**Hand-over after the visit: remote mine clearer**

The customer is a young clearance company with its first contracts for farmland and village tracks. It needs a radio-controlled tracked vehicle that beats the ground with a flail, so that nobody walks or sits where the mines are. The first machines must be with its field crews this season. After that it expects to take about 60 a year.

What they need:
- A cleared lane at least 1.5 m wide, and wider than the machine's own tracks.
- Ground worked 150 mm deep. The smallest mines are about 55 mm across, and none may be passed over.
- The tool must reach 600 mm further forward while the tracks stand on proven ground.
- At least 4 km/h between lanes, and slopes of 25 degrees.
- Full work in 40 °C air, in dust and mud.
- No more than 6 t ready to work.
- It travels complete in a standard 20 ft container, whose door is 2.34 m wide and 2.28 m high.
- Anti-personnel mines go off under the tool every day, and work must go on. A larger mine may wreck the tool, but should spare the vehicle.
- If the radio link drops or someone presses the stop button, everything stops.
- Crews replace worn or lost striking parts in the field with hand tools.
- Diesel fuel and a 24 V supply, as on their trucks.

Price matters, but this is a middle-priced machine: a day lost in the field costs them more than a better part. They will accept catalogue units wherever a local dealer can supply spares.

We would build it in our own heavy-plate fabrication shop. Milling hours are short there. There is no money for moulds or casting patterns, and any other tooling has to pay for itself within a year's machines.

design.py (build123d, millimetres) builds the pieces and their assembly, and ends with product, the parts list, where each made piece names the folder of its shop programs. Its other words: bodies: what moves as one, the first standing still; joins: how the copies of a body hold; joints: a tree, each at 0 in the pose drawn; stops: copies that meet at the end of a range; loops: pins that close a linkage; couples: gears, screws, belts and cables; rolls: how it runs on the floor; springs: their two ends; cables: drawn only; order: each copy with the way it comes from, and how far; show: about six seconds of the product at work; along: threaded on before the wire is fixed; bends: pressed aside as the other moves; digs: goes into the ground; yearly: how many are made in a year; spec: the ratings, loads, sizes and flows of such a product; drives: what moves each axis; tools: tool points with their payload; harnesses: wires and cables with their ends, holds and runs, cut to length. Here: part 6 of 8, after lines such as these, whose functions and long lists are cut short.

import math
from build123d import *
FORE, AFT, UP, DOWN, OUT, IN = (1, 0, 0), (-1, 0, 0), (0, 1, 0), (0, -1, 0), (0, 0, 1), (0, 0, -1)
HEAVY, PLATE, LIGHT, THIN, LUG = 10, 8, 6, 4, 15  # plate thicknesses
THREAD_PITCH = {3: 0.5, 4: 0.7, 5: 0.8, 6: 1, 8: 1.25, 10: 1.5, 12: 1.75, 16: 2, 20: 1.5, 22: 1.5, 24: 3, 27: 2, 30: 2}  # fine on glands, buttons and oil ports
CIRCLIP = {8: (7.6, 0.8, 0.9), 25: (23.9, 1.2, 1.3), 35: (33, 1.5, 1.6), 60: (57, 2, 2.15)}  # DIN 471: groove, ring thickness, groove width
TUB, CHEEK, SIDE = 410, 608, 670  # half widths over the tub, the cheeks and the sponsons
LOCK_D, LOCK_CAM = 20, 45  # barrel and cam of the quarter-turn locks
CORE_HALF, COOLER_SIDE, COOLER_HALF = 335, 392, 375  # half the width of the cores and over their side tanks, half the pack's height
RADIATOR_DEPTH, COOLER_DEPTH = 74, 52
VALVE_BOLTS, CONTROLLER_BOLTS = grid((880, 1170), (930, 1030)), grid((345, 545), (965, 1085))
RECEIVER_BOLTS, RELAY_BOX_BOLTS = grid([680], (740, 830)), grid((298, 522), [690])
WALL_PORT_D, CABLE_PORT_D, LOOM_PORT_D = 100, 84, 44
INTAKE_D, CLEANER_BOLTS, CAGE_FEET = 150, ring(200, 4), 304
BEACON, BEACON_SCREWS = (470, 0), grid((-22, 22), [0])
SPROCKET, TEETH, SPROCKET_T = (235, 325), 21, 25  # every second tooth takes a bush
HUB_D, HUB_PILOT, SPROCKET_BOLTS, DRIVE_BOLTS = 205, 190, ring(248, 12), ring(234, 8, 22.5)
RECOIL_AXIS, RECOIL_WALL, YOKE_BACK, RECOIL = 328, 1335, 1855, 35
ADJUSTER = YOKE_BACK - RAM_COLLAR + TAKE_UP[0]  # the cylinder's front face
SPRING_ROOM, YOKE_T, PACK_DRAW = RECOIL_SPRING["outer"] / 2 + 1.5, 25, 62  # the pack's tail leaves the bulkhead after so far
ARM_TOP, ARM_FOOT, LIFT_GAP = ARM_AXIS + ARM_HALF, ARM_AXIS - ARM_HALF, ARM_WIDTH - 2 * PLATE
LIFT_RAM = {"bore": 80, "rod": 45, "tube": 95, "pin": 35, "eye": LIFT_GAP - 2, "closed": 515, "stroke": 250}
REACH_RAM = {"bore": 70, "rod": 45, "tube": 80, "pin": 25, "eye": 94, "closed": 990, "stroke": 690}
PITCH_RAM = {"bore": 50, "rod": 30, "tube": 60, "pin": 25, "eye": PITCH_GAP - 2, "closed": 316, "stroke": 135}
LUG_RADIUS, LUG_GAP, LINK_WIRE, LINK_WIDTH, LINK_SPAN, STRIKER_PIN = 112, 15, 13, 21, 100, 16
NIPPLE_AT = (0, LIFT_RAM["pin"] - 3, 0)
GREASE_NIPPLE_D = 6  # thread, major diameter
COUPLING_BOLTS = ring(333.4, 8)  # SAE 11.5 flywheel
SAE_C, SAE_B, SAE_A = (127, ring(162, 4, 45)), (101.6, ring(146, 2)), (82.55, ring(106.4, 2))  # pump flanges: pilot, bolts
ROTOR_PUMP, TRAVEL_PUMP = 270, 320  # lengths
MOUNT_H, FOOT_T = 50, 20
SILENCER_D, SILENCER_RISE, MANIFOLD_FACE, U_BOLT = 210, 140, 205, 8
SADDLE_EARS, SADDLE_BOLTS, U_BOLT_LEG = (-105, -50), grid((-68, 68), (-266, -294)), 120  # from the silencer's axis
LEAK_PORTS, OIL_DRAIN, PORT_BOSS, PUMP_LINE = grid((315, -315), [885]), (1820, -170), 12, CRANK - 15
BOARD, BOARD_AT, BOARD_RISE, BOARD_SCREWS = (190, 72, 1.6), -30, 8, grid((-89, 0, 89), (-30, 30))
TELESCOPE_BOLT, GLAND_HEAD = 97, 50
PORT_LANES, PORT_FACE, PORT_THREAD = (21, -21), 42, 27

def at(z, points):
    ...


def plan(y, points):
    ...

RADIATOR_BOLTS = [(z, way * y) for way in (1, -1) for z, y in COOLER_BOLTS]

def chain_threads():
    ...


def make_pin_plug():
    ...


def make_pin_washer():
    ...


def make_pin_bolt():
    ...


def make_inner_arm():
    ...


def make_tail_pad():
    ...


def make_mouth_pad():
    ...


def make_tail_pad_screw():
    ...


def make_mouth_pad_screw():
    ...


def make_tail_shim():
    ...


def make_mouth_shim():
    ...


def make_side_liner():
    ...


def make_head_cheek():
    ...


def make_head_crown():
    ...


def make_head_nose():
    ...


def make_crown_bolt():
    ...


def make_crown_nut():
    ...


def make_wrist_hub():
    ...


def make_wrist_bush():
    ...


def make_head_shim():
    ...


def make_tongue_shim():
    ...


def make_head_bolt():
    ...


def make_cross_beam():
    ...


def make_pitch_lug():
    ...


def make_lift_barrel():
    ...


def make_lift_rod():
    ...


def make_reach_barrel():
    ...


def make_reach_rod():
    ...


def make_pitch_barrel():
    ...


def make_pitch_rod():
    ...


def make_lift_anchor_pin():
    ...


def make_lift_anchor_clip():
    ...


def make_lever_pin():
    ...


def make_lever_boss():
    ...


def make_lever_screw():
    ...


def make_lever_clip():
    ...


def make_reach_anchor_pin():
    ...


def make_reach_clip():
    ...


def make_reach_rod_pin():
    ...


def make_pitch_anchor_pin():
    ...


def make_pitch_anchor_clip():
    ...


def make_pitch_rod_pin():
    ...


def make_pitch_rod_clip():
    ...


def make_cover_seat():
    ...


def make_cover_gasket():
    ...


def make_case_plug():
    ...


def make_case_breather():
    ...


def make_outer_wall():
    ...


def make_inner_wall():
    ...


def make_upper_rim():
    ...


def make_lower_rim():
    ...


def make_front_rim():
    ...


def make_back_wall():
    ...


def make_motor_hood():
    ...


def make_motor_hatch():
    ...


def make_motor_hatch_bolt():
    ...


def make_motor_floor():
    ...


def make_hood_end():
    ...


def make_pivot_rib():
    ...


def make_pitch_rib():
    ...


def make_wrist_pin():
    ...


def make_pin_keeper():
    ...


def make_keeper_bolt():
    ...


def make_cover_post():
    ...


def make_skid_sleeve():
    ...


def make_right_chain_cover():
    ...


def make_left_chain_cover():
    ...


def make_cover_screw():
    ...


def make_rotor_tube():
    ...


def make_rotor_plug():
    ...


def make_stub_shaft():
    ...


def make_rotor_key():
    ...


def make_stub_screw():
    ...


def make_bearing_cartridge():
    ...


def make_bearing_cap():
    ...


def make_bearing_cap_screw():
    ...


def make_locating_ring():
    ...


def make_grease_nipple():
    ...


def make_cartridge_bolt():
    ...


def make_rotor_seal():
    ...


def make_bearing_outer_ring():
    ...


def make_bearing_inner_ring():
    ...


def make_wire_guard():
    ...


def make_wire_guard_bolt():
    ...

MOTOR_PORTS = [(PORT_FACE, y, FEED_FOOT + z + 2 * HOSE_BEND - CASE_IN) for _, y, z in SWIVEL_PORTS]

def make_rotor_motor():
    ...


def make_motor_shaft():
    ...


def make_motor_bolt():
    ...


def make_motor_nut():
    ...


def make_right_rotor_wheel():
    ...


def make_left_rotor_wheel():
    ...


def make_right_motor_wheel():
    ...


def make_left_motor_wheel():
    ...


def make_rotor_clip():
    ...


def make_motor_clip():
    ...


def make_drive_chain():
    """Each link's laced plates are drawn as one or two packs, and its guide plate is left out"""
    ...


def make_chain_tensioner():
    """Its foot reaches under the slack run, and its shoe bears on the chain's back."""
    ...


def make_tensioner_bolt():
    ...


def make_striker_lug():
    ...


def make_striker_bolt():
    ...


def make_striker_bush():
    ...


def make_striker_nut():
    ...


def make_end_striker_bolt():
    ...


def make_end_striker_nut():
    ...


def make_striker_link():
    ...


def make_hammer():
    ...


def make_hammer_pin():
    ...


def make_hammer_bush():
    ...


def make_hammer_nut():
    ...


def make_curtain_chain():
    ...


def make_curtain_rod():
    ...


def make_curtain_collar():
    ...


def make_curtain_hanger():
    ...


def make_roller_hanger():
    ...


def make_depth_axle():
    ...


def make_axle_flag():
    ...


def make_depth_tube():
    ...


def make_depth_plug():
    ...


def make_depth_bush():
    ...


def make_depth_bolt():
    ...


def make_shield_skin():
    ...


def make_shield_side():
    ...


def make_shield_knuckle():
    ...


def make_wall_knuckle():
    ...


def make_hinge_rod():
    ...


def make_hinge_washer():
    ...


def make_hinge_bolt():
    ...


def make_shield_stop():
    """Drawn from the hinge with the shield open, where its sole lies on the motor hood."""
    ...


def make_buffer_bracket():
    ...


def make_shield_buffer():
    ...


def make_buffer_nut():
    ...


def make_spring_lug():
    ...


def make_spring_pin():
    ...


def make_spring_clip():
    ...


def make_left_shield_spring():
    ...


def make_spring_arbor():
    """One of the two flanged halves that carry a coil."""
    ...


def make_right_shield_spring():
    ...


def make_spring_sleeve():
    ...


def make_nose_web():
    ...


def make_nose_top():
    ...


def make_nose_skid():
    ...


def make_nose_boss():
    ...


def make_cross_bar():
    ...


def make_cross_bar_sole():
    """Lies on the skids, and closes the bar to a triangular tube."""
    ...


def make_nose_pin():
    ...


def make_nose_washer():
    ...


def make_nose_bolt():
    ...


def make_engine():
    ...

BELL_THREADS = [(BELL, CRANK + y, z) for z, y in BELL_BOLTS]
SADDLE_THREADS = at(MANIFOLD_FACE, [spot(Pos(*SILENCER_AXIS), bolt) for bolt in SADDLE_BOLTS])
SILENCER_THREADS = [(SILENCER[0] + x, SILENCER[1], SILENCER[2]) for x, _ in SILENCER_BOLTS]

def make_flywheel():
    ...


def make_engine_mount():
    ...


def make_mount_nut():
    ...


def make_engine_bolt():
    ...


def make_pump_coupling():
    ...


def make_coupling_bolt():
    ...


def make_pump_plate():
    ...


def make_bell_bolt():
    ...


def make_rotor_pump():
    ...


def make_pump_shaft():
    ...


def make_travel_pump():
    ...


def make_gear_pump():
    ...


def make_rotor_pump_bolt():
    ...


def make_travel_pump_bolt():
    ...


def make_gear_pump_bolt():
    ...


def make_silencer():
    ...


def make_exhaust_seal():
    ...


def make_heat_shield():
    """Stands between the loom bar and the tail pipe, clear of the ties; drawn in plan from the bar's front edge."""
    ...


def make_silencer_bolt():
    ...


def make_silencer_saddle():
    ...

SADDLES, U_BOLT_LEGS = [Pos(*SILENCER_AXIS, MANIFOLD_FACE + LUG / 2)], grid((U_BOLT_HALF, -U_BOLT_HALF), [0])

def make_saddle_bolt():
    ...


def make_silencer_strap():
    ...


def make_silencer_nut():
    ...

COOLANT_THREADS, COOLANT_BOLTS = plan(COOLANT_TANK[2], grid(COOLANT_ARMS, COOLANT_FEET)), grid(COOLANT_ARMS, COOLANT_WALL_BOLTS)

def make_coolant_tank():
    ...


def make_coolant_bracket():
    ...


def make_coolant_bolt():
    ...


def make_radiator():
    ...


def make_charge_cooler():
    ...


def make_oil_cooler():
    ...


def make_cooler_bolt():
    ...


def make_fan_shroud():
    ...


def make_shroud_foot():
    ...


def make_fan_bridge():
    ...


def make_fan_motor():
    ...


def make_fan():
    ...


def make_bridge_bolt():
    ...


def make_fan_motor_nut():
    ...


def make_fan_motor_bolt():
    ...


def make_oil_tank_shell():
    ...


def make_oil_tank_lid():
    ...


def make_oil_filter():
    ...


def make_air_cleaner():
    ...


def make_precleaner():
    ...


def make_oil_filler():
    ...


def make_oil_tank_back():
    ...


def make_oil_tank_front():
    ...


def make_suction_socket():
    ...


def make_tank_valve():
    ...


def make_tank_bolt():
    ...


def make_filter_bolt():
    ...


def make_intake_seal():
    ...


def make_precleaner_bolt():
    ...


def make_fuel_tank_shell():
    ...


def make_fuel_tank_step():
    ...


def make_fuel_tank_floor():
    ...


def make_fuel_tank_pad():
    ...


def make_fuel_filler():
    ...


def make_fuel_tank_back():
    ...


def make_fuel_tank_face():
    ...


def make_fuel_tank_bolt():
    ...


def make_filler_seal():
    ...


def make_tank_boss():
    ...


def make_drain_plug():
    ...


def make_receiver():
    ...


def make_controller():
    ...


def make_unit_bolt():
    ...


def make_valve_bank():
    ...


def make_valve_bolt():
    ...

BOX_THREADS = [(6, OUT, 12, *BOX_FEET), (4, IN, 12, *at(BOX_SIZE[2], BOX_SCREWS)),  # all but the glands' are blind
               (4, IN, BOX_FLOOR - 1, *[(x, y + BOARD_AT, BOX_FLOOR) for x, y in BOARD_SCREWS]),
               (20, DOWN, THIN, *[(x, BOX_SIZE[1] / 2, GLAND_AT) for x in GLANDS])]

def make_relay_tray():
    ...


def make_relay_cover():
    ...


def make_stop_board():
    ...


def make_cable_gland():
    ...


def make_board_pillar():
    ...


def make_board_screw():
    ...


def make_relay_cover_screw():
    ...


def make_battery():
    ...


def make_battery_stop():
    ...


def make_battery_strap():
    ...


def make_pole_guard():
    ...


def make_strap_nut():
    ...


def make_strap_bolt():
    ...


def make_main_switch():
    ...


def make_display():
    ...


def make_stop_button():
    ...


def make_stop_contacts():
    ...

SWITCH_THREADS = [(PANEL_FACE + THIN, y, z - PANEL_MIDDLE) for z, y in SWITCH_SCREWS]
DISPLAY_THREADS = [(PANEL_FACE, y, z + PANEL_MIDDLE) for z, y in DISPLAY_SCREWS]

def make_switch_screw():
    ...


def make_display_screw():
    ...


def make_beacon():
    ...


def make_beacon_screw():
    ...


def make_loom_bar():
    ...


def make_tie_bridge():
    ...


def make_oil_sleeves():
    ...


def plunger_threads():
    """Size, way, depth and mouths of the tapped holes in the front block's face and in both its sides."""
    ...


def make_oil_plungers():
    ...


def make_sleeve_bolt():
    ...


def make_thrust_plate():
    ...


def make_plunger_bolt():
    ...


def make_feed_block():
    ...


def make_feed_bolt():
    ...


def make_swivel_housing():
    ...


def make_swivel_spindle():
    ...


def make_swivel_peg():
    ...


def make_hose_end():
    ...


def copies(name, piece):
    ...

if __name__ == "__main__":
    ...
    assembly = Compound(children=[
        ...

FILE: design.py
        *copies("Pin plug", make_pin_plug()),  # Pin plug
        *copies("Pin washer", make_pin_washer()),  # Pin washer
        *copies("Pin bolt", make_pin_bolt()),  # Pin bolt
        *copies("Inner arm", make_inner_arm()),  # Inner arm
        *copies("Tail pad", make_tail_pad()),  # Tail pad
        *copies("Mouth pad", make_mouth_pad()),  # Mouth pad
        *copies("Tail pad screw", make_tail_pad_screw()),  # Tail pad screw
        *copies("Mouth pad screw", make_mouth_pad_screw()),  # Mouth pad screw
        *copies("Tail shim", make_tail_shim()),  # Tail shim
        *copies("Mouth shim", make_mouth_shim()),  # Mouth shim
        *copies("Side liner", make_side_liner()),  # Side liner
        *copies("Head cheek", make_head_cheek()),  # Head cheek
        *copies("Head crown", make_head_crown()),  # Head crown
        *copies("Head nose", make_head_nose()),  # Head nose
        *copies("Crown bolt", make_crown_bolt()),  # Crown bolt
        *copies("Crown nut", make_crown_nut()),  # Crown nut
        *copies("Wrist hub", make_wrist_hub()),  # Wrist hub
        *copies("Wrist bush", make_wrist_bush()),  # Wrist bush
        *copies("Head shim", make_head_shim()),  # Head shim
        *copies("Tongue shim", make_tongue_shim()),  # Tongue shim
        *copies("Head bolt", make_head_bolt()),  # Head bolt
        *copies("Cross beam", make_cross_beam()),  # Cross beam
        *copies("Pitch lug", make_pitch_lug()),  # Pitch lug
        *copies("Lift barrel", make_lift_barrel()),  # Lift barrel
        *copies("Lift rod", make_lift_rod()),  # Lift rod
        *copies("Reach barrel", make_reach_barrel()),  # Reach barrel
        *copies("Reach rod", make_reach_rod()),  # Reach rod
        *copies("Pitch barrel", make_pitch_barrel()),  # Pitch barrel
        *copies("Pitch rod", make_pitch_rod()),  # Pitch rod
        *copies("Lift anchor pin", make_lift_anchor_pin()),  # Lift anchor pin
        *copies("Lift anchor clip", make_lift_anchor_clip()),  # Lift anchor clip
        *copies("Lever pin", make_lever_pin()),  # Lever pin
        *copies("Lever clip", make_lever_clip()),  # Lever clip
        *copies("Lever boss", make_lever_boss()),  # Lever boss
        *copies("Lever screw", make_lever_screw()),  # Lever screw
        *copies("Reach anchor pin", make_reach_anchor_pin()),  # Reach anchor pin
        *copies("Reach clip", make_reach_clip()),  # Reach clip
        *copies("Reach rod pin", make_reach_rod_pin()),  # Reach rod pin
        *copies("Pitch anchor pin", make_pitch_anchor_pin()),  # Pitch anchor pin
        *copies("Pitch anchor clip", make_pitch_anchor_clip()),  # Pitch anchor clip

        *copies("Pitch rod pin", make_pitch_rod_pin()),  # Pitch rod pin
        *copies("Pitch rod clip", make_pitch_rod_clip()),  # Pitch rod clip
        *copies("Outer wall", make_outer_wall()),  # Outer wall
        *copies("Inner wall", make_inner_wall()),  # Inner wall
        *copies("Upper rim", make_upper_rim()),  # Upper rim
        *copies("Lower rim", make_lower_rim()),  # Lower rim
        *copies("Front rim", make_front_rim()),  # Front rim
        *copies("Back wall", make_back_wall()),  # Back wall
        *copies("Motor hood", make_motor_hood()),  # Motor hood
        *copies("Motor hatch", make_motor_hatch()),  # Motor hatch
        *copies("Motor hatch bolt", make_motor_hatch_bolt()),  # Motor hatch bolt
        *copies("Motor floor", make_motor_floor()),  # Motor floor
        *copies("Hood end", make_hood_end()),  # Hood end
        *copies("Pivot rib", make_pivot_rib()),  # Pivot rib
        *copies("Pitch rib", make_pitch_rib()),  # Pitch rib
        *copies("Wrist pin", make_wrist_pin()),  # Wrist pin
        *copies("Pin keeper", make_pin_keeper()),  # Pin keeper
        *copies("Keeper bolt", make_keeper_bolt()),  # Keeper bolt
        *copies("Cover post", make_cover_post()),  # Cover post
        *copies("Skid sleeve", make_skid_sleeve()),  # Skid sleeve
        *copies("Cover seat", make_cover_seat()),  # Cover seat
        *copies("Cover gasket", make_cover_gasket()),  # Cover gasket
        *copies("Case plug", make_case_plug()),  # Case plug
        *copies("Case breather", make_case_breather()),  # Case breather
        *copies("Right chain cover", make_right_chain_cover()),  # Right chain cover
        *copies("Left chain cover", make_left_chain_cover()),  # Left chain cover
        *copies("Cover screw", make_cover_screw()),  # Cover screw
        *copies("Rotor tube", make_rotor_tube()),  # Rotor tube
        *copies("Rotor plug", make_rotor_plug()),  # Rotor plug
        *copies("Stub shaft", make_stub_shaft()),  # Stub shaft
        *copies("Stub screw", make_stub_screw()),  # Stub screw
        *copies("Rotor key", make_rotor_key()),  # Rotor key
        *copies("Bearing cartridge", make_bearing_cartridge()),  # Bearing cartridge
        *copies("Bearing cap", make_bearing_cap()),  # Bearing cap
        *copies("Bearing cap screw", make_bearing_cap_screw()),  # Bearing cap screw
        *copies("Locating ring", make_locating_ring()),  # Locating ring
        *copies("Grease nipple", make_grease_nipple()),  # Grease nipple
        *copies("Cartridge bolt", make_cartridge_bolt()),  # Cartridge bolt
        *copies("Rotor seal", make_rotor_seal()),  # Rotor seal
        *copies("Bearing outer ring", make_bearing_outer_ring()),  # Bearing outer ring
        *copies("Bearing inner ring", make_bearing_inner_ring()),  # Bearing inner ring
        *copies("Wire guard", make_wire_guard()),  # Wire guard
        *copies("Wire guard bolt", make_wire_guard_bolt()),  # Wire guard bolt
        *copies("Rotor motor", make_rotor_motor()),  # Rotor motor
        *copies("Motor shaft", make_motor_shaft()),  # Motor shaft
        *copies("Motor bolt", make_motor_bolt()),  # Motor bolt
        *copies("Motor nut", make_motor_nut()),  # Motor nut
        *copies("Right rotor wheel", make_right_rotor_wheel()),  # Right rotor wheel
        *copies("Left rotor wheel", make_left_rotor_wheel()),  # Left rotor wheel
        *copies("Right motor wheel", make_right_motor_wheel()),  # Right motor wheel
        *copies("Left motor wheel", make_left_motor_wheel()),  # Left motor wheel
        *copies("Rotor clip", make_rotor_clip()),  # Rotor clip
        *copies("Motor clip", make_motor_clip()),  # Motor clip
        *copies("Drive chain", make_drive_chain()),  # Drive chain
        *copies("Chain tensioner", make_chain_tensioner()),  # Chain tensioner
        *copies("Tensioner bolt", make_tensioner_bolt()),  # Tensioner bolt
        *copies("Striker lug", make_striker_lug()),  # Striker lug
        *copies("Striker bolt", make_striker_bolt()),  # Striker bolt
        *copies("Striker bush", make_striker_bush()),  # Striker bush
        *copies("Striker nut", make_striker_nut()),  # Striker nut
        *copies("End striker bolt", make_end_striker_bolt()),  # End striker bolt
        *copies("End striker nut", make_end_striker_nut()),  # End striker nut
        *copies("Striker link", make_striker_link()),  # Striker link
        *copies("Hammer", make_hammer()),  # Hammer
        *copies("Hammer pin", make_hammer_pin()),  # Hammer pin
        *copies("Hammer bush", make_hammer_bush()),  # Hammer bush
        *copies("Hammer nut", make_hammer_nut()),  # Hammer nut
        *copies("Curtain chain", make_curtain_chain()),  # Curtain chain
        *copies("Curtain rod", make_curtain_rod()),  # Curtain rod
        *copies("Curtain collar", make_curtain_collar()),  # Curtain collar
        *copies("Curtain hanger", make_curtain_hanger()),  # Curtain hanger
        *copies("Roller hanger", make_roller_hanger()),  # Roller hanger
        *copies("Depth tube", make_depth_tube()),  # Depth tube
        *copies("Depth plug", make_depth_plug()),  # Depth plug
        *copies("Depth bush", make_depth_bush()),  # Depth bush
        *copies("Depth axle", make_depth_axle()),  # Depth axle
        *copies("Axle flag", make_axle_flag()),  # Axle flag
        *copies("Depth bolt", make_depth_bolt()),  # Depth bolt
        *copies("Shield skin", make_shield_skin()),  # Shield skin
        *copies("Shield side", make_shield_side()),  # Shield side
        *copies("Shield knuckle", make_shield_knuckle()),  # Shield knuckle
        *copies("Wall knuckle", make_wall_knuckle()),  # Wall knuckle
        *copies("Hinge rod", make_hinge_rod()),  # Hinge rod
        *copies("Hinge washer", make_hinge_washer()),  # Hinge washer
        *copies("Hinge bolt", make_hinge_bolt()),  # Hinge bolt
        *copies("Shield stop", make_shield_stop()),  # Shield stop
        *copies("Buffer bracket", make_buffer_bracket()),  # Buffer bracket
        *copies("Shield buffer", make_shield_buffer()),  # Shield buffer
        *copies("Buffer nut", make_buffer_nut()),  # Buffer nut
        *copies("Spring lug", make_spring_lug()),  # Spring lug
        *copies("Spring pin", make_spring_pin()),  # Spring pin
        *copies("Spring clip", make_spring_clip()),  # Spring clip
        *copies("Spring arbor", make_spring_arbor()),  # Spring arbor
        *copies("Left shield spring", make_left_shield_spring()),  # Left shield spring
        *copies("Right shield spring", make_right_shield_spring()),  # Right shield spring
        *copies("Spring sleeve", make_spring_sleeve()),  # Spring sleeve
        *copies("Nose web", make_nose_web()),  # Nose web
        *copies("Nose top", make_nose_top()),  # Nose top
        *copies("Nose skid", make_nose_skid()),  # Nose skid
        *copies("Nose boss", make_nose_boss()),  # Nose boss
        *copies("Cross bar", make_cross_bar()),  # Cross bar
        *copies("Cross bar sole", make_cross_bar_sole()),  # Cross bar sole
        *copies("Nose pin", make_nose_pin()),  # Nose pin
        *copies("Nose washer", make_nose_washer()),  # Nose washer
        *copies("Nose bolt", make_nose_bolt()),  # Nose bolt
        *copies("Engine", make_engine()),  # Engine
        *copies("Flywheel", make_flywheel()),  # Flywheel
        *copies("Engine mount", make_engine_mount()),  # Engine mount
        *copies("Mount nut", make_mount_nut()),  # Mount nut
        *copies("Engine bolt", make_engine_bolt()),  # Engine bolt
        *copies("Pump coupling", make_pump_coupling()),  # Pump coupling
        *copies("Coupling bolt", make_coupling_bolt()),  # Coupling bolt
        *copies("Pump plate", make_pump_plate()),  # Pump plate
        *copies("Bell bolt", make_bell_bolt()),  # Bell bolt
        *copies("Rotor pump", make_rotor_pump()),  # Rotor pump
        *copies("Pump shaft", make_pump_shaft()),  # Pump shaft
        *copies("Travel pump", make_travel_pump()),  # Travel pump
        *copies("Gear pump", make_gear_pump()),  # Gear pump
        *copies("Rotor pump bolt", make_rotor_pump_bolt()),  # Rotor pump bolt
        *copies("Travel pump bolt", make_travel_pump_bolt()),  # Travel pump bolt
        *copies("Gear pump bolt", make_gear_pump_bolt()),  # Gear pump bolt
        *copies("Silencer", make_silencer()),  # Silencer
        *copies("Silencer bolt", make_silencer_bolt()),  # Silencer bolt
        *copies("Silencer saddle", make_silencer_saddle()),  # Silencer saddle
        *copies("Saddle bolt", make_saddle_bolt()),  # Saddle bolt
        *copies("Silencer strap", make_silencer_strap()),  # Silencer strap
        *copies("Silencer nut", make_silencer_nut()),  # Silencer nut
        *copies("Coolant tank", make_coolant_tank()),  # Coolant tank
        *copies("Coolant bracket", make_coolant_bracket()),  # Coolant bracket
        *copies("Coolant bolt", make_coolant_bolt()),  # Coolant bolt
        *copies("Exhaust seal", make_exhaust_seal()),  # Exhaust seal
        *copies("Radiator", make_radiator()),  # Radiator
        *copies("Charge cooler", make_charge_cooler()),  # Charge cooler
        *copies("Oil cooler", make_oil_cooler()),  # Oil cooler
        *copies("Cooler bolt", make_cooler_bolt()),  # Cooler bolt
        *copies("Fan shroud", make_fan_shroud()),  # Fan shroud
        *copies("Shroud foot", make_shroud_foot()),  # Shroud foot
        *copies("Fan bridge", make_fan_bridge()),  # Fan bridge
        *copies("Bridge bolt", make_bridge_bolt()),  # Bridge bolt
        *copies("Fan motor", make_fan_motor()),  # Fan motor
        *copies("Fan", make_fan()),  # Fan
        *copies("Fan motor nut", make_fan_motor_nut()),  # Fan motor nut
        *copies("Fan motor bolt", make_fan_motor_bolt()),  # Fan motor bolt
        *copies("Oil tank shell", make_oil_tank_shell()),  # Oil tank shell
        *copies("Oil tank back", make_oil_tank_back()),  # Oil tank back
        *copies("Oil tank front", make_oil_tank_front()),  # Oil tank front
        *copies("Suction socket", make_suction_socket()),  # Suction socket
        *copies("Tank valve", make_tank_valve()),  # Tank valve
        *copies("Oil tank lid", make_oil_tank_lid()),  # Oil tank lid
        *copies("Tank bolt", make_tank_bolt()),  # Tank bolt
        *copies("Oil filter", make_oil_filter()),  # Oil filter
        *copies("Oil filler", make_oil_filler()),  # Oil filler
        *copies("Filter bolt", make_filter_bolt()),  # Filter bolt
        *copies("Air cleaner", make_air_cleaner()),  # Air cleaner
        *copies("Intake seal", make_intake_seal()),  # Intake seal
        *copies("Precleaner", make_precleaner()),  # Precleaner
        *copies("Precleaner bolt", make_precleaner_bolt()),  # Precleaner bolt
        *copies("Fuel tank shell", make_fuel_tank_shell()),  # Fuel tank shell
        *copies("Fuel tank back", make_fuel_tank_back()),  # Fuel tank back
        *copies("Fuel tank face", make_fuel_tank_face()),  # Fuel tank face
        *copies("Fuel tank step", make_fuel_tank_step()),  # Fuel tank step
        *copies("Fuel tank floor", make_fuel_tank_floor()),  # Fuel tank floor
        *copies("Fuel tank pad", make_fuel_tank_pad()),  # Fuel tank pad
        *copies("Fuel tank bolt", make_fuel_tank_bolt()),  # Fuel tank bolt
        *copies("Filler seal", make_filler_seal()),  # Filler seal
        *copies("Tank boss", make_tank_boss()),  # Tank boss
        *copies("Drain plug", make_drain_plug()),  # Drain plug
        *copies("Fuel filler", make_fuel_filler()),  # Fuel filler
        *copies("Controller", make_controller()),  # Controller
        *copies("Receiver", make_receiver()),  # Receiver
        *copies("Unit bolt", make_unit_bolt()),  # Unit bolt
        *copies("Valve bank", make_valve_bank()),  # Valve bank
        *copies("Valve bolt", make_valve_bolt()),  # Valve bolt
        *copies("Relay tray", make_relay_tray()),  # Relay tray
        *copies("Relay cover", make_relay_cover()),  # Relay cover
        *copies("Stop board", make_stop_board()),  # Stop board
        *copies("Board pillar", make_board_pillar()),  # Board pillar
        *copies("Board screw", make_board_screw()),  # Board screw
        *copies("Relay cover screw", make_relay_cover_screw()),  # Relay cover screw
        *copies("Cable gland", make_cable_gland()),  # Cable gland
        *copies("Battery", make_battery()),  # Battery
        *copies("Battery stop", make_battery_stop()),  # Battery stop
        *copies("Battery strap", make_battery_strap()),  # Battery strap
        *copies("Pole guard", make_pole_guard()),  # Pole guard
        *copies("Strap nut", make_strap_nut()),  # Strap nut
        *copies("Strap bolt", make_strap_bolt()),  # Strap bolt
        *copies("Main switch", make_main_switch()),  # Main switch
        *copies("Switch screw", make_switch_screw()),  # Switch screw
        *copies("Display", make_display()),  # Display
        *copies("Display screw", make_display_screw()),  # Display screw
        *copies("Stop button", make_stop_button()),  # Stop button
        *copies("Stop contacts", make_stop_contacts()),  # Stop contacts
        *copies("Beacon", make_beacon()),  # Beacon
        *copies("Beacon screw", make_beacon_screw()),  # Beacon screw
        *copies("Loom bar", make_loom_bar()),  # Loom bar
        *copies("Heat shield", make_heat_shield()),  # Heat shield
        *copies("Tie bridge", make_tie_bridge()),  # Tie bridge
        *copies("Oil sleeves", make_oil_sleeves()),  # Oil sleeves
        *copies("Oil plungers", make_oil_plungers()),  # Oil plungers
        *copies("Sleeve bolt", make_sleeve_bolt()),  # Sleeve bolt
        *copies("Thrust plate", make_thrust_plate()),  # Thrust plate
        *copies("Plunger bolt", make_plunger_bolt()),  # Plunger bolt
        *copies("Feed block", make_feed_block()),  # Feed block
        *copies("Feed bolt", make_feed_bolt()),  # Feed bolt
        *copies("Swivel housing", make_swivel_housing()),  # Swivel housing
        *copies("Swivel spindle", make_swivel_spindle()),  # Swivel spindle
        *copies("Swivel peg", make_swivel_peg()),  # Swivel peg
        *copies("Hose end", make_hose_end()),  # Hose end
    ])


# The product
SAND, BLACK = "#dcbb8e paint", "black paint"
ARMOUR, STEEL, PIN_STEEL = "wear steel 450 HB", "structural steel S355", "alloy steel 42CrMo4"  # plates that are bent tight are S355MC
DIESEL = "turbo diesel motor, inline six engine, 186 kW at 2200 rpm, SAE 3 housing, 24 V starter and alternator, lagged manifold and turbine"
FINAL_DRIVE = "hydraulic track drive: 35 cm3 piston motor, 420 bar, planetary gearbox 30:1, spring brake, 5 kN m"
ROTOR_MOTOR = "plug-in hydraulic piston motor 63 cm3, 420 bar, side ports, splined shaft W35"
ROTOR_PUMP_UNIT = "closed-loop piston pump 110 cm3, SAE C, splined shaft 23T 16/32, 24 V control"
FAN_DRIVE = "hydraulic fan drive: gear motor 19 cm3 with 660 mm fan"
OIL_TELESCOPE = "four-way telescopic oil feed tubes with gland head, 2 x DN19 and 2 x DN6, stroke 700, 420 bar"
SWIVEL = "hydraulic rotary union, 2 x DN19 and drain, 420 bar, four-bolt foot with O-rings, torque fork"
ROTOR_BEARING = "sealed spherical roller bearing BS2-2214-2RS, 70 x 125 x 38, greased for life"
TRACK_ADJUSTER = "track adjuster, grease cylinder 55/50 x 45 with M24 ends, self-locking by its fill and bleed valve"
DOOR_HINGE, BARREL_HINGE = "weld-on bullet hinge 16 x 100, 90 kg a pair", "weld-on three-part barrel hinge 18 x 740, loose pin"
DOOR_LOCK = "quarter-turn lock M20 x 1.5, square 7, cam 45, with spring detent at both ends"
DRAW_LATCH = "rubber draw latch with T handle and steel foot, 150 N"
STROKE_SENSOR, HOLDING_VALVES = ", built-in stroke transducer", ", built-in counterbalance valves"
GAS_SPRING, HOOD_SPRING = [f"gas spring with eyes 10/22, stroke 300 with end damping, length 704, {force}"
                           for force in ("900 N, one of the pair with a safety locking tube", "250 N")]


def made(folder, material, finish=SAND):
    return {"folder": folder, "material": material, "finish": finish}


def standard(name, finish="zinc steel"):
    return {"bought": name, "finish": finish}


def bought(name, grams, finish="steel", material="steel", **more):
    return {"bought": name, "grams": grams, "finish": finish, "material": material, **more}


def tapped(size, way, depth, *points, male=False):
    return [{"male": male, "d": size, "pitch": THREAD_PITCH[size], "from": list(point), "to": list(Vector(point) + Vector(way) * depth)}
            for point in points]


def screwed(*thread):
    return tapped(*thread, male=True)


def clip(size):
    return bought(f"shaft circlip DIN 471 {size} x {CIRCLIP[size][1]}", round(0.2 + size ** 2 / 290, 1), "blackened steel", "spring steel",
            flexible=True)


def weld_nut(size, height):
    return bought(f"weld nut DIN 929 M{size}", round(size ** 3 / 135), SAND, "mild steel S235", threads=tapped(size, OUT, height, (0, 0, 0)))


def edge_ring(hole):
    return bought(f"rubber grommet for a {hole} mm hole, 10 mm panel", hole / 6, "black rubber", "rubber NBR", flexible=True)


def ram(sizes, grams, finish, extra="", **more):
    name = "hydraulic cylinder {bore}/{rod} x {stroke}, bushed cross tubes for {pin} mm pins, 180 bar".format(**sizes)
    return bought(name + extra, grams, finish, **more)


def hex_pillar(length):
    return bought(f"hexagon spacer M4 x {length}, male and female", 0.3 * length, "zinc steel",
            threads=screwed(4, IN, THIN, (0, 0, 0)) + tapped(4, IN, length - 1, (0, 0, length)))


def cooler_core(kind, height, depth, grams, **more):
    return bought(f"{kind}, bar and plate core {2 * CORE_HALF} x {height} x {depth - 4}", grams, "aluminium", "aluminium", **more)


WHEEL_BUSH = bought("flanged bronze bush 40 x 48 x 39, self-lubricating, with lip seal", 220, "bronze", "bronze")
PIN_BEARING = bought("wrapped composite bush 50 x 55 x 40", 120, "bronze")
ROTOR_WHEEL = bought("hardened sprocket for 5/8 in inverted-tooth chain, 41 teeth, 50 wide, bore 60 H7, two keyways 18", 6900)
MOTOR_WHEEL = bought("hardened sprocket for 5/8 in inverted-tooth chain, 23 teeth, 50 wide, splined bore N35", 3200)
SCREW_PLUG = bought("hexagon screw plug M12 with captive FKM seal", 22, "zinc steel", threads=screwed(12, IN, 10, (0, 0, 0)))
THIN_NUT = bought("thin all-metal centre-lock nut M16", 20, "zinc steel", threads=tapped(STRIKER_PIN, OUT, 8, (0, 0, 0)))
STRIKER_BUSH = bought("hardened steel spacer bush 16 x 20 x 15", 13, "blackened steel")

PIECES = {
    "Right tub side": made("right_tub_side", ARMOUR),
    "Left tub side": made("left_tub_side", ARMOUR),
    "Belly plate": made("belly_plate", ARMOUR),
    "Belly cover": made("belly_cover", ARMOUR),
    "Pump hatch": made("pump_hatch", ARMOUR),
    "Belly bolt": standard("ISO4017 M10x20"),
    "Nose plate": made("nose_plate", ARMOUR),
    "Rear plate": made("rear_plate", ARMOUR),
    "Fan bulkhead": made("fan_bulkhead", STEEL),
    "Cooler spacer": made("cooler_spacer", STEEL),
    "Plenum shelf": made("plenum_shelf", STEEL),
    "Plenum side": made("plenum_side", STEEL),
    "Pump bulkhead": made("pump_bulkhead", STEEL),
    "Right side plate": made("right_side_plate", ARMOUR),
    "Left side plate": made("left_side_plate", ARMOUR),
    "Right roof": made("right_roof", ARMOUR),
    "Left roof": made("left_roof", ARMOUR),
    "Right floor": made("right_floor", ARMOUR),
    "Left floor": made("left_floor", ARMOUR),
    "Rear door": made("rear_door", ARMOUR),
    "Front door": made("front_door", ARMOUR),
    "Left rear door": made("rear_door", ARMOUR),
    "Left front door": made("front_door", ARMOUR),
    "Hinge pin half": bought(DOOR_HINGE, 98, SAND, "mild steel S235"),
    "Hinge ring": bought(DOOR_HINGE, 1.75, "brass", "brass"),
    "Hinge door half": bought(DOOR_HINGE, 61, SAND, "mild steel S235"),
    "Lock tab": made("lock_tab", STEEL),
    "Lock barrel": bought(DOOR_LOCK, 45, "blackened steel", threads=screwed(LOCK_D, OUT, PLATE, (0, 0, 0))),
    "Lock cam": bought(DOOR_LOCK, 45, "blackened steel"),
    "Outer boss": made("outer_boss", STEEL),
    "Inner boss": made("inner_boss", STEEL),
    "Lamp tube": made("lamp_tube", STEEL),
    "Lamp sleeve": bought("ribbed rubber mounting sleeve for a 42 mm lamp", 9, "black rubber", "rubber EPDM"),
    "Lamp": bought("push-in LED spot lamp 42 mm, 24 V 6 W, M8 socket, IP67", 140, "grey steel", "aluminium"),
    "Tow eye": made("tow_eye", STEEL),
    "Lift saddle": made("lift_saddle", STEEL),
    "Lift lug": made("lift_lug", STEEL),
    "Engine bearer": made("engine_bearer", STEEL),
    "Tank ledge": made("tank_ledge", STEEL),
    "Stop panel": made("stop_panel", STEEL),
    "Switch panel": made("switch_panel", STEEL),
    "Panel bolt": standard("ISO4017 M8x25"),
    "Panel nut": standard("ISO7040 M8"),
    "Panel screw": standard("ISO4017 M8x12"),
    "Louvre post": made("louvre_post", STEEL),
    "Louvre slat": made("louvre_slat", ARMOUR),
    "Louvre bolt": standard("ISO4017 M10x16"),
    "Arm flap": made("arm_flap", "rubber EPDM", "black rubber"),
    "Flap bar": made("flap_bar", STEEL, BLACK),
    "Flap screw": standard("ISO4017 M6x20", "blackened steel"),
    "Aerial mast": made("aerial_mast", STEEL),
    "Mast pad": made("mast_pad", STEEL),
    "Aerial": bought("stud-mount radio aerial 433 MHz, M16, SMA socket", 220, "white plastic", "ASA", threads=screwed(16, IN, 20, (0, 0, 0))),
    "Deck": made("deck", ARMOUR),
    "Hood": made("hood", ARMOUR),
    "Hump": made("hump", ARMOUR),
    "Hump grille": made("hump_grille", STEEL),
    "Lid end": made("lid_end", ARMOUR),
    "Lid hinge": bought(BARREL_HINGE, 970, SAND, "mild steel S235"),
    "Lid knuckle": bought(BARREL_HINGE, 500, SAND, "mild steel S235"),
    "Lid wear plate": made("lid_wear_plate", "stainless steel 304", "stainless steel"),
    "Deck stop": made("deck_stop", STEEL),
    "Handle": made("handle", "mild steel S235"),
    "Deck handle": made("deck_handle", "mild steel S235"),
    "Deck lip": made("deck_lip", STEEL),
    "Silencer box": made("silencer_box", ARMOUR),
    "Box end": made("box_end", ARMOUR),
    "Box grille": made("box_grille", ARMOUR),
    "Vent cap": made("vent_cap", STEEL),
    "Cap end": made("cap_end", STEEL),
    "Intake guard": made("intake_guard", STEEL),
    "Guard foot": made("guard_foot", STEEL),
    "Guard screw": standard("ISO4017 M8x18"),
    "Guard lid": made("guard_lid", "steel DC01"),
    "Beacon guard": made("beacon_guard", STEEL),
    "Exhaust cowl": bought("welding elbow EN 10253, 114.3 x 3.6, 90 degrees", 1600, SAND, "mild steel S235"),
    "Latch foot": bought(DRAW_LATCH, 70, "blackened steel"),
    "Lid latch": bought(DRAW_LATCH, 90, "black rubber", "rubber EPDM"),
    "Latch keeper": made("latch_keeper", STEEL),
    "Latch screw": standard("ISO4017 M6x12"),
    "Strut rod": bought(GAS_SPRING, 236, "chrome", "steel C35"),
    "Strut tube": bought(GAS_SPRING, 270, BLACK, "mild steel S235"),
    "Strut lock": bought(GAS_SPRING, 320, "red paint", "mild steel S235"),
    "Hood strut rod": bought(HOOD_SPRING, 236, "chrome", "steel C35"),
    "Hood strut tube": bought(HOOD_SPRING, 270, BLACK, "mild steel S235"),
    "Strut foot pin": made("strut_foot_pin", STEEL),
    "Strut head pin": made("strut_head_pin", STEEL),
    "Strut foot clip": clip(8),
    "Strut head clip": clip(8),
    "Hose grommet": edge_ring(WALL_PORT_D),
    "Cable grommet": edge_ring(CABLE_PORT_D),
    "Loom grommet": edge_ring(LOOM_PORT_D),
    "Right rail": made("right_rail", STEEL),
    "Left rail": made("left_rail", STEEL),
    "Rear frame roof": made("rear_frame_roof", STEEL),
    "Front frame roof": made("front_frame_roof", STEEL),
    "Grease hatch": made("grease_hatch", STEEL),
    "Hatch screw": standard("ISO4017 M6x10", SAND),
    "Rear guard": made("rear_guard", STEEL),
    "Front guard": made("front_guard", STEEL),
    "Guard ear": made("guard_ear", STEEL),
    "Guard bolt": standard("ISO4017 M10x30", SAND),
    "Rod seat": made("rod_seat", STEEL),
    "Seat bolt": standard("ISO4017 M12x12"),
    "Outrigger": made("outrigger", STEEL),
    "Outrigger flange": made("outrigger_flange", STEEL),
    "Frame bolt": standard("ISO4017 M16x30"),
    "Drive plate": made("drive_plate", STEEL),
    "Upper drive rib": made("upper_drive_rib", STEEL),
    "Lower drive rib": made("lower_drive_rib", STEEL),
    "Rail tie": made("rail_tie", STEEL),
    "Travel motor": bought(FINAL_DRIVE, 32000, SAND, threads=tapped(16, OUT, 22, *at(0, DRIVE_BOLTS))),
    "Drive hub": bought(FINAL_DRIVE, 30000, SAND, threads=tapped(16, IN, 20, *at(-SPROCKET_T / 2, SPROCKET_BOLTS))),
    "Sprocket": made("sprocket", ARMOUR),
    "Sprocket bolt": standard("ISO4017 M16x45", SAND),
    "Drive bolt": standard("ISO4017 M16x40"),
    "Track roller": made("track_roller", "alloy steel 42CrMo4"),
    "Carrier roller": made("carrier_roller", "alloy steel 42CrMo4"),
    "Roller bush": WHEEL_BUSH,
    "Carrier bush": WHEEL_BUSH,
    "Idler bush": WHEEL_BUSH,
    "Roller axle": made("roller_axle", "alloy steel 42CrMo4"),
    "Idler axle": made("idler_axle", "alloy steel 42CrMo4"),
    "Roller block": made("roller_block", STEEL),
    "Carrier block": made("carrier_block", STEEL),
    "Roller bolt": standard("ISO4017 M10x30", SAND),
    "Carrier bolt": standard("ISO4017 M10x30", SAND),
    "Idler disc": made("idler_disc", ARMOUR),
    "Idler ring": made("idler_ring", ARMOUR),
    "Idler hub": made("idler_hub", STEEL),
    "Idler slide": made("idler_slide", ARMOUR),
    "Guide strip": made("guide_strip", ARMOUR),
    "Yoke back": made("yoke_back", STEEL),
    "Recoil bulkhead": made("recoil_bulkhead", STEEL),
    "Grease cylinder": bought(TRACK_ADJUSTER, 12200, "blackened steel", threads=screwed(24, IN, 26, (0, 0, RECOIL_WALL - ADJUSTER - 20))),
    "Grease ram": bought(TRACK_ADJUSTER, 2200, "chrome", threads=screwed(24, OUT, YOKE_T, (0, 0, YOKE_BACK - ADJUSTER))),
    "Recoil seat": made("recoil_seat", STEEL, "zinc steel"),
    "Recoil nut": bought("all-metal lock nut M24", 110, "zinc steel", threads=tapped(24, OUT, 21.5, (0, 0, 0))),
    "Recoil spring": made("recoil_spring", "spring steel", BLACK),
    "Track chain": bought("sealed track chain, 119 mm pitch, 42 links, with master pin", 108000, "blackened steel", threads=chain_threads()),
    "Track shoe": made("track_shoe", ARMOUR, BLACK),
    "Shoe bolt": standard("ISO4017 M10x20", "blackened steel"),
    "Arm side": made("arm_side", STEEL),
    "Root doubler": made("root_doubler", STEEL),
    "Arm top": made("arm_top", STEEL),
    "Arm bottom": made("arm_bottom", STEEL),
    "Arm keel": made("arm_keel", STEEL),
    "Collar strap": made("collar_strap", STEEL),
    "Collar": made("collar", STEEL),
    "Arm hub": made("arm_hub", STEEL),
    "Arm bush": PIN_BEARING,
    "Arm pin": made("arm_pin", PIN_STEEL, "zinc steel"),
    "Pin plug": standard("ISO4017 M10x12", "blackened steel"),
    "Pin washer": made("pin_washer", STEEL, "zinc steel"),
    "Pin bolt": standard("ISO4017 M16x35"),
    "Inner arm": made("inner_arm", STEEL),
    "Tail pad": made("tail_pad", "phosphor bronze", "bronze"),
    "Mouth pad": made("mouth_pad", "phosphor bronze", "bronze"),
    "Tail pad screw": standard("ISO10642 M8x20"),
    "Mouth pad screw": standard("ISO10642 M8x25", SAND),
    "Tail shim": made("tail_shim", "stainless steel 304", "stainless steel"),
    "Mouth shim": made("tail_shim", "stainless steel 304", "stainless steel"),
    "Side liner": made("side_liner", "phosphor bronze", "bronze"),
    "Head cheek": made("head_cheek", STEEL),
    "Head crown": made("head_crown", STEEL),
    "Head nose": made("head_nose", STEEL),
    "Crown bolt": standard("ISO4017 M16x25"),
    "Crown nut": weld_nut(16, 13),
    "Wrist hub": made("wrist_hub", STEEL),
    "Wrist bush": bought("flanged composite bush 50 x 55 x 42.5, flange 70 x 2.5", 160, "bronze"),
    "Head shim": made("head_shim", "stainless steel 304", "stainless steel"),
    "Tongue shim": made("tongue_shim", "stainless steel 304", "stainless steel"),
    "Head bolt": standard("ISO4017 M12x25", SAND),
    "Cross beam": made("cross_beam", STEEL),
    "Pitch lug": made("pitch_lug", STEEL),
    "Lift barrel": ram(LIFT_RAM, 13000, BLACK, STROKE_SENSOR),
    "Lift rod": ram(LIFT_RAM, 9000, "chrome", STROKE_SENSOR, threads=tapped(GREASE_NIPPLE_D, DOWN, 8, NIPPLE_AT)),
    "Reach barrel": ram(REACH_RAM, 13500, BLACK),
    "Reach rod": ram(REACH_RAM, 13000, "chrome"),
    "Pitch barrel": ram(PITCH_RAM, 3300, SAND, HOLDING_VALVES),
    "Pitch rod": ram(PITCH_RAM, 2200, "chrome", HOLDING_VALVES),
    "Lift anchor pin": made("lift_anchor_pin", PIN_STEEL, "zinc steel"),
    "Lift anchor clip": clip(35),
    "Lever pin": made("lever_pin", PIN_STEEL, "zinc steel"),
    "Lever clip": clip(35),
    "Lever boss": made("lever_boss", STEEL),
    "Lever screw": standard("ISO4017 M8x25"),
    "Reach anchor pin": made("reach_anchor_pin", PIN_STEEL, "zinc steel"),
    "Reach clip": clip(25),
    "Reach rod pin": made("reach_rod_pin", PIN_STEEL, "zinc steel"),
    "Pitch anchor pin": made("pitch_anchor_pin", PIN_STEEL, "zinc steel"),
    "Pitch anchor clip": clip(25),
    "Pitch rod pin": made("pitch_anchor_pin", PIN_STEEL, "zinc steel"),
    "Pitch rod clip": clip(25),
    "Outer wall": made("outer_wall", ARMOUR),
    "Inner wall": made("inner_wall", ARMOUR),
    "Upper rim": made("upper_rim", ARMOUR),
    "Lower rim": made("lower_rim", ARMOUR),
    "Front rim": made("front_rim", ARMOUR),
    "Back wall": made("back_wall", ARMOUR),
    "Motor hood": made("motor_hood", ARMOUR),
    "Motor hatch": made("motor_hatch", ARMOUR),
    "Motor hatch bolt": standard("ISO4017 M8x16"),
    "Motor floor": made("motor_floor", ARMOUR),
    "Hood end": made("hood_end", STEEL),
    "Pivot rib": made("pivot_rib", STEEL),
    "Pitch rib": made("pitch_rib", STEEL),
    "Wrist pin": made("wrist_pin", PIN_STEEL, "zinc steel"),
    "Pin keeper": made("pin_keeper", STEEL, "zinc steel"),
    "Keeper bolt": standard("ISO4017 M10x20"),
    "Cover post": made("cover_post", STEEL),
    "Skid sleeve": made("skid_sleeve", STEEL),
    "Cover seat": made("cover_seat", STEEL),
    "Cover gasket": made("cover_gasket", "rubber NBR", "black rubber"),
    "Case plug": SCREW_PLUG,
    "Case breather": bought("filler plug M12 with breather and captive FKM seal", 30, "zinc steel", threads=screwed(12, IN, 10, (0, 0, 0))),
    "Right chain cover": made("right_chain_cover", ARMOUR),
    "Left chain cover": made("left_chain_cover", ARMOUR),
    "Cover screw": standard("ISO10642 M8x30", SAND),
    "Rotor tube": made("rotor_tube", STEEL, BLACK),
    "Rotor plug": made("rotor_plug", STEEL, BLACK),
    "Stub shaft": made("stub_shaft", PIN_STEEL, "blackened steel"),
    "Stub screw": standard("ISO4762 M12x35", "blackened steel"),
    "Rotor key": bought("parallel key DIN 6885 AB 18 x 11 x 45", 67),
    "Bearing cartridge": made("bearing_cartridge", STEEL, "blackened steel"),
    "Bearing cap": made("bearing_cap", STEEL, "zinc steel"),
    "Bearing cap screw": standard("ISO4762 M5x12"),
    "Locating ring": bought("locating ring 125 x 3", 48),
    "Grease nipple": bought("grease nipple M6, DIN 71412 A, straight", 3.1, "zinc steel", threads=screwed(6, IN, 5.5, (0, 0, 0))),
    "Cartridge bolt": standard("ISO4017 M10x35"),
    "Rotor seal": bought("shaft seal 80 x 100 x 10 NBR", 50, "black rubber", "rubber NBR"),
    "Bearing outer ring": bought(ROTOR_BEARING, 780),
    "Bearing inner ring": bought(ROTOR_BEARING, 1020),
    "Wire guard": made("wire_guard", STEEL, BLACK),
    "Wire guard bolt": standard("ISO4762 M10x25"),
    "Rotor motor": bought(ROTOR_MOTOR, 16000, BLACK, threads=tapped(PORT_THREAD, AFT, 16, *MOTOR_PORTS)),
    "Motor shaft": bought(ROTOR_MOTOR, 1800),
    "Motor bolt": standard("ISO4017 M12x45"),
    "Motor nut": weld_nut(12, 10),
    "Right rotor wheel": ROTOR_WHEEL,
    "Left rotor wheel": ROTOR_WHEEL,
    "Right motor wheel": MOTOR_WHEEL,
    "Left motor wheel": MOTOR_WHEEL,
    "Rotor clip": clip(60),
    "Motor clip": clip(35),
    "Drive chain": bought("inverted-tooth drive chain with rocker pins, 5/8 in x 50, 120 pitches, breaking load 115 kN", 7000, "grey steel"),
    "Chain tensioner": bought("spring-loaded tensioner with PA46 slide shoe, 50 wide, 25 mm travel", 900, "green plastic"),
    "Tensioner bolt": standard("ISO4017 M8x16"),
    "Striker lug": made("striker_lug", STEEL, BLACK),
    "Striker bolt": bought("hexagon bolt DIN 7990 M16 x 50, 8.8", 107, "zinc steel", threads=screwed(STRIKER_PIN, OUT, 24.5, (0, 0, -50))),
    "Striker bush": STRIKER_BUSH,
    "Striker nut": bought("all-metal centre-lock nut M16", 33, "zinc steel", threads=tapped(STRIKER_PIN, OUT, 13, (0, 0, 0))),
    "End striker bolt": bought("hexagon bolt with short thread M16 x 45, 8.8", 100, "zinc steel", threads=screwed(STRIKER_PIN, OUT, 18, (0, 0, -45))),
    "End striker nut": THIN_NUT,
    "Striker link": bought("welded long link 13 x 121, grade 8", 315, BLACK),
    "Hammer": made("hammer", "alloy steel 42CrMo4", BLACK),
    "Hammer pin": bought("hexagon bolt M16 x 40, 10.9, short thread", 92, "zinc steel", threads=screwed(STRIKER_PIN, OUT, 14, (0, 0, -40))),
    "Hammer bush": STRIKER_BUSH,
    "Hammer nut": THIN_NUT,
    "Curtain chain": bought("link chain DIN5685-A 8 x 32, 5 links, zinc-plated", 203, "zinc steel"),
    "Curtain rod": made("curtain_rod", "stainless steel 304", "stainless steel"),
    "Curtain collar": bought("weldable slit clamp collar 10 x 24 x 9 with its M3 screw", 25, SAND, "mild steel S235"),
    "Curtain hanger": made("curtain_hanger", STEEL),
    "Roller hanger": made("roller_hanger", STEEL),
    "Depth tube": made("depth_tube", STEEL),
    "Depth plug": made("depth_plug", STEEL),
    "Depth bush": WHEEL_BUSH,
    "Depth axle": made("depth_axle", PIN_STEEL),
    "Axle flag": made("axle_flag", STEEL),
    "Depth bolt": standard("ISO4017 M10x25", SAND),
    "Shield skin": made("shield_skin", ARMOUR),
    "Shield side": made("shield_side", ARMOUR),
    "Shield knuckle": made("shield_knuckle", STEEL),
    "Wall knuckle": made("wall_knuckle", STEEL),
    "Hinge rod": made("hinge_rod", "stainless steel 304", "stainless steel"),
    "Hinge washer": bought("extra large washer ISO 7094 M8", 13, "zinc steel"),
    "Hinge bolt": standard("ISO4017 M8x16"),
    "Shield stop": made("shield_stop", STEEL),
    "Buffer bracket": made("buffer_bracket", STEEL),
    "Shield buffer": bought("rubber buffer 75 x 30, M10 stud", 230, "black rubber", "rubber NR", threads=screwed(10, OUT, 20, (0, 0, 0))),
    "Buffer nut": standard("ISO7040 M10"),
    "Spring lug": made("spring_lug", STEEL),
    "Spring pin": made("spring_pin", PIN_STEEL, "zinc steel"),
    "Spring clip": clip(25),
    "Spring arbor": made("spring_arbor", "acetal (POM)", "white plastic"),
    "Left shield spring": made("left_shield_spring", "spring steel", "zinc steel"),
    "Right shield spring": made("right_shield_spring", "spring steel", "zinc steel"),
    "Spring sleeve": bought("rubber hose 7.7 x 20, cut to 76", 25, "black rubber", "rubber EPDM"),
    "Nose web": made("nose_web", ARMOUR),
    "Nose top": made("nose_top", ARMOUR),
    "Nose skid": made("nose_skid", ARMOUR),
    "Nose boss": made("nose_boss", STEEL),
    "Cross bar": made("cross_bar", STEEL),
    "Cross bar sole": made("cross_bar_sole", STEEL),
    "Nose pin": made("nose_pin", PIN_STEEL, "zinc steel"),
    "Nose washer": made("pin_washer", STEEL, "zinc steel"),
    "Nose bolt": standard("ISO4017 M16x35", "blackened steel"),
    "Engine": bought(DIESEL, 660000, "dark grey paint", "cast iron",
            threads=tapped(10, AFT, 25, *BELL_THREADS) + tapped(10, DOWN, 18, *SILENCER_THREADS) + tapped(10, IN, 24, *SADDLE_THREADS)),
    "Flywheel": bought(DIESEL, 45000, threads=tapped(10, IN, 20, *at(-45, COUPLING_BOLTS))),

    "Engine mount": bought("rubber-metal mount 80 x 50, M16 stud and nut", 520, "black rubber", "rubber NR",
            threads=screwed(16, OUT, 35, (0, 0, 0)) + tapped(16, OUT, 24, (0, 0, -MOUNT_H))),
    "Mount nut": standard("ISO7040 M16"),
    "Engine bolt": standard("ISO4017 M16x40"),
    "Pump coupling": bought("flexible flywheel coupling SAE 11.5, 1200 N m, clamping hub with spline 23T 16/32", 5500, "black plastic"),
    "Coupling bolt": standard("ISO4017 M10x25"),
    "Pump plate": made("pump_plate", STEEL, BLACK),
    "Bell bolt": standard("ISO4017 M10x40"),
    "Rotor pump": bought(ROTOR_PUMP_UNIT, 66000, BLACK, threads=tapped(12, IN, 25, *at(ROTOR_PUMP, SAE_B[1]))),
    "Pump shaft": bought(ROTOR_PUMP_UNIT, 4000),
    "Travel pump": bought("tandem closed-loop piston pump 2 x 35 cm3, SAE B, 24 V control", 62000, BLACK,
            threads=tapped(10, IN, 25, *at(TRAVEL_PUMP, SAE_A[1]))),
    "Gear pump": bought("double gear pump 16 + 25 cm3, SAE A", 5500, "aluminium", "aluminium"),
    "Rotor pump bolt": standard("ISO4017 M12x35"),
    "Travel pump bolt": standard("ISO4017 M12x35"),
    "Gear pump bolt": standard("ISO4017 M10x30"),
    "Silencer": bought("exhaust silencer 210 x 560 with spark arrester and 89 mm tail pipe, in a 15 mm insulating jacket", 18000, "stainless steel"),
    "Silencer bolt": standard("ISO4017 M10x25"),
    "Silencer saddle": made("silencer_saddle", STEEL, "zinc steel"),
    "Saddle bolt": standard("ISO4017 M10x35"),
    "Silencer strap": {**made("silencer_strap", "stainless steel 304", "stainless steel"), "threads": screwed(U_BOLT, UP, 30, *plan(-U_BOLT_LEG, U_BOLT_LEGS))},
    "Silencer nut": bought("all-metal lock nut M8", 6, "zinc steel", threads=tapped(U_BOLT, OUT, 8, (0, 0, 0))),
    "Coolant tank": bought("coolant expansion tank 5 l with filler neck, 1 bar pressure cap, overflow and sight glass", 1600, "aluminium", "aluminium",
            threads=tapped(8, UP, 14, *COOLANT_THREADS)),
    "Coolant bracket": made("coolant_bracket", STEEL),
    "Coolant bolt": standard("ISO4017 M8x16"),
    "Exhaust seal": bought("ceramic fibre felt ring 129 x 89 x 10, 1000 C", 15, "grey felt", "felt"),
    "Radiator": cooler_core("two-pass engine radiator", 2 * COOLER_HALF, RADIATOR_DEPTH, 34000,
            threads=tapped(8, IN, 16, *at(-COOLER_DEPTH, RADIATOR_BOLTS))),
    "Charge cooler": cooler_core("charge air cooler", COOLER_HALF, COOLER_DEPTH, 11000),
    "Oil cooler": cooler_core("hydraulic oil cooler", COOLER_HALF, COOLER_DEPTH, 15000),
    "Cooler bolt": standard("ISO4762 M8x100"),
    "Fan shroud": made("fan_shroud", STEEL, BLACK),
    "Shroud foot": made("shroud_foot", STEEL, BLACK),
    "Fan bridge": made("fan_bridge", STEEL, BLACK),
    "Bridge bolt": standard("ISO4017 M6x12"),
    "Fan motor": bought(FAN_DRIVE, 4800, "aluminium", "aluminium"),
    "Fan": bought(FAN_DRIVE, 3800, "black plastic", "PA6-GF30"),
    "Fan motor nut": standard("ISO7040 M10"),
    "Fan motor bolt": standard("ISO4017 M10x40"),
    "Oil tank shell": made("oil_tank_shell", STEEL),
    "Oil tank back": made("oil_tank_back", STEEL),
    "Oil tank front": made("oil_tank_front", STEEL),
    "Suction socket": bought("weld-on port M30 x 2", 80, SAND, "mild steel S235", threads=tapped(30, OUT, PORT_BOSS, (0, 0, 0))),
    "Tank valve": bought("angle shut-off cock DN25, M30 x 2, lockable", 900, "zinc steel", threads=screwed(30, IN, PORT_BOSS, (0, 0, 0))),
    "Oil tank lid": made("oil_tank_lid", STEEL),
    "Tank bolt": standard("ISO4017 M8x16"),
    "Oil filter": bought("tank-top return filter 10 um, 150 l/min, with flange seal", 2500, "aluminium", "aluminium"),
    "Oil filler": bought("tank filler with strainer, breather and flange seal", 450, "zinc steel"),
    "Filter bolt": standard("ISO4017 M8x20"),
    "Air cleaner": bought("engine air cleaner with fluted element, 16 m3/min, snorkel 150", 7500, "black plastic", "PP"),
    "Intake seal": bought("self-adhesive cellular rubber ring 180 x 152 x 10", 11, "black rubber", "foam"),
    "Precleaner": bought("cyclone air precleaner 270 mm, steel thread inserts", 2800, "black plastic", "PP",
            threads=tapped(8, OUT, 14, *at(0, CLEANER_BOLTS))),
    "Precleaner bolt": standard("ISO4017 M8x20"),
    "Fuel tank shell": made("fuel_tank_shell", STEEL),
    "Fuel tank back": made("fuel_tank_back", STEEL),
    "Fuel tank face": made("fuel_tank_face", STEEL),
    "Fuel tank step": made("fuel_tank_step", STEEL),
    "Fuel tank floor": made("fuel_tank_floor", STEEL),
    "Fuel tank pad": made("fuel_tank_pad", STEEL),
    "Fuel tank bolt": standard("ISO4017 M8x18"),
    "Filler seal": bought("ribbed tank sleeve 50 x 56, NBR", 10, "black rubber", "rubber NBR"),
    "Tank boss": made("tank_boss", STEEL),
    "Drain plug": SCREW_PLUG,
    "Fuel filler": bought("push-in filler neck 50 mm with barbs and vented cap", 350, "zinc steel"),
    "Controller": bought("mobile machine controller 24 V, CAN, 16 PWM valve outputs of 2 A, 6 switched outputs, all short-circuit proof, IP67",
            1600, "aluminium", "aluminium", threads=tapped(6, OUT, 14, *at(TUB, CONTROLLER_BOLTS))),
    "Receiver": bought("radio control receiver 433 MHz, 24 V 5 W, CAN, two stop contacts, IP67", 900, "yellow plastic", "PA6-GF30",
            threads=tapped(6, OUT, 14, *at(TUB, RECEIVER_BOLTS))),
    "Unit bolt": standard("ISO4017 M6x20"),
    "Valve bank": bought("proportional valve bank, six sections with lift float, counterbalance and port relief valves, 24 V coils, 210 bar", 38000,
            "blackened steel", threads=tapped(10, OUT, 20, *at(TUB, VALVE_BOLTS))),
    "Valve bolt": standard("ISO4017 M10x25"),
    "Relay tray": bought("die-cast aluminium enclosure 260 x 150 x 50, IP67", 1000, "grey paint", "aluminium",
            threads=[thread for holes_alike in BOX_THREADS for thread in tapped(*holes_alike)]),
    "Relay cover": bought("lid for the IP67 enclosure 260 x 150, with foamed-in gasket", 450, "grey paint", "aluminium"),
    "Stop board": made("stop_board", "FR4", "green plastic"),
    "Board pillar": hex_pillar(BOARD_RISE),
    "Board screw": standard("ISO4762 M4x8"),
    "Relay cover screw": standard("ISO4762 M4x16"),
    "Cable gland": bought("cable gland M20 x 1.5, cable 7 to 13 mm, nylon, IP68", 12, "black plastic", "PA6", threads=screwed(20, IN, 8, (0, 0, 0))),
    "Battery": bought("AGM starter battery 12 V 60 Ah 680 A, 242 x 175 x 190, M8 studs", 17500, "black plastic", "PP"),
    "Battery stop": made("battery_stop", STEEL),
    "Battery strap": made("battery_strap", "mild steel S235"),
    "Pole guard": made("pole_guard", "rubber NBR", "black rubber"),
    "Strap nut": standard("ISO7040 M8"),
    "Strap bolt": standard("ISO4017 M8x35"),
    "Main switch": bought("two-pole battery isolator switch 24 V 300 A with fused 15 A auxiliary outlet", 900, "red plastic", "PA6-GF30",
            threads=tapped(5, FORE, 12, *SWITCH_THREADS)),
    "Switch screw": standard("ISO4762 M5x14"),
    "Display": bought("CAN display 4.3 inch with four keys, 24 V 6 W, IP67", 500, "black plastic", "PC-ABS",
            threads=tapped(5, AFT, 12, *DISPLAY_THREADS)),
    "Display screw": standard("ISO4762 M5x14"),
    "Stop button": bought("emergency stop button 22 mm, 40 mm mushroom, twist release", 45, "red plastic", "PA6",
            threads=screwed(22, IN, 13, (0, 0, 0))),
    "Stop contacts": bought("contact block 2 NC with M22 fixing ring, 24 V 6 A", 35, "grey plastic", "PA6",
            threads=tapped(22, IN, 10, (0, 0, -THIN))),
    "Beacon": bought("LED warning beacon 24 V 5 W, base gasket, brass inserts, IP67", 180, "orange plastic", "PC",
            threads=tapped(6, OUT, 12, *at(0, BEACON_SCREWS))),
    "Beacon screw": standard("ISO4017 M6x18"),
    "Loom bar": made("loom_bar", STEEL),
    "Heat shield": made("heat_shield", "stainless steel 304", "stainless steel"),
    "Tie bridge": made("tie_bridge", STEEL),
    "Oil sleeves": bought(OIL_TELESCOPE, 9500, "zinc steel", threads=tapped(10, IN, 14, (TELESCOPE_BOLT, 0, LIFT_GAP / 2))
            + tapped(10, OUT, 14, (TELESCOPE_BOLT, 0, -LIFT_GAP / 2))),
    "Oil plungers": bought(OIL_TELESCOPE, 11000, "chrome", threads=[thread for holes_alike in plunger_threads() for thread in tapped(*holes_alike)]),
    "Sleeve bolt": standard("ISO4017 M10x20"),
    "Thrust plate": made("thrust_plate", STEEL),
    "Plunger bolt": standard("ISO4017 M12x35"),
    "Feed block": made("feed_block", STEEL, "zinc steel"),
    "Feed bolt": standard("ISO4762 M10x140"),
    "Swivel housing": bought(SWIVEL, 3200, "zinc steel"),
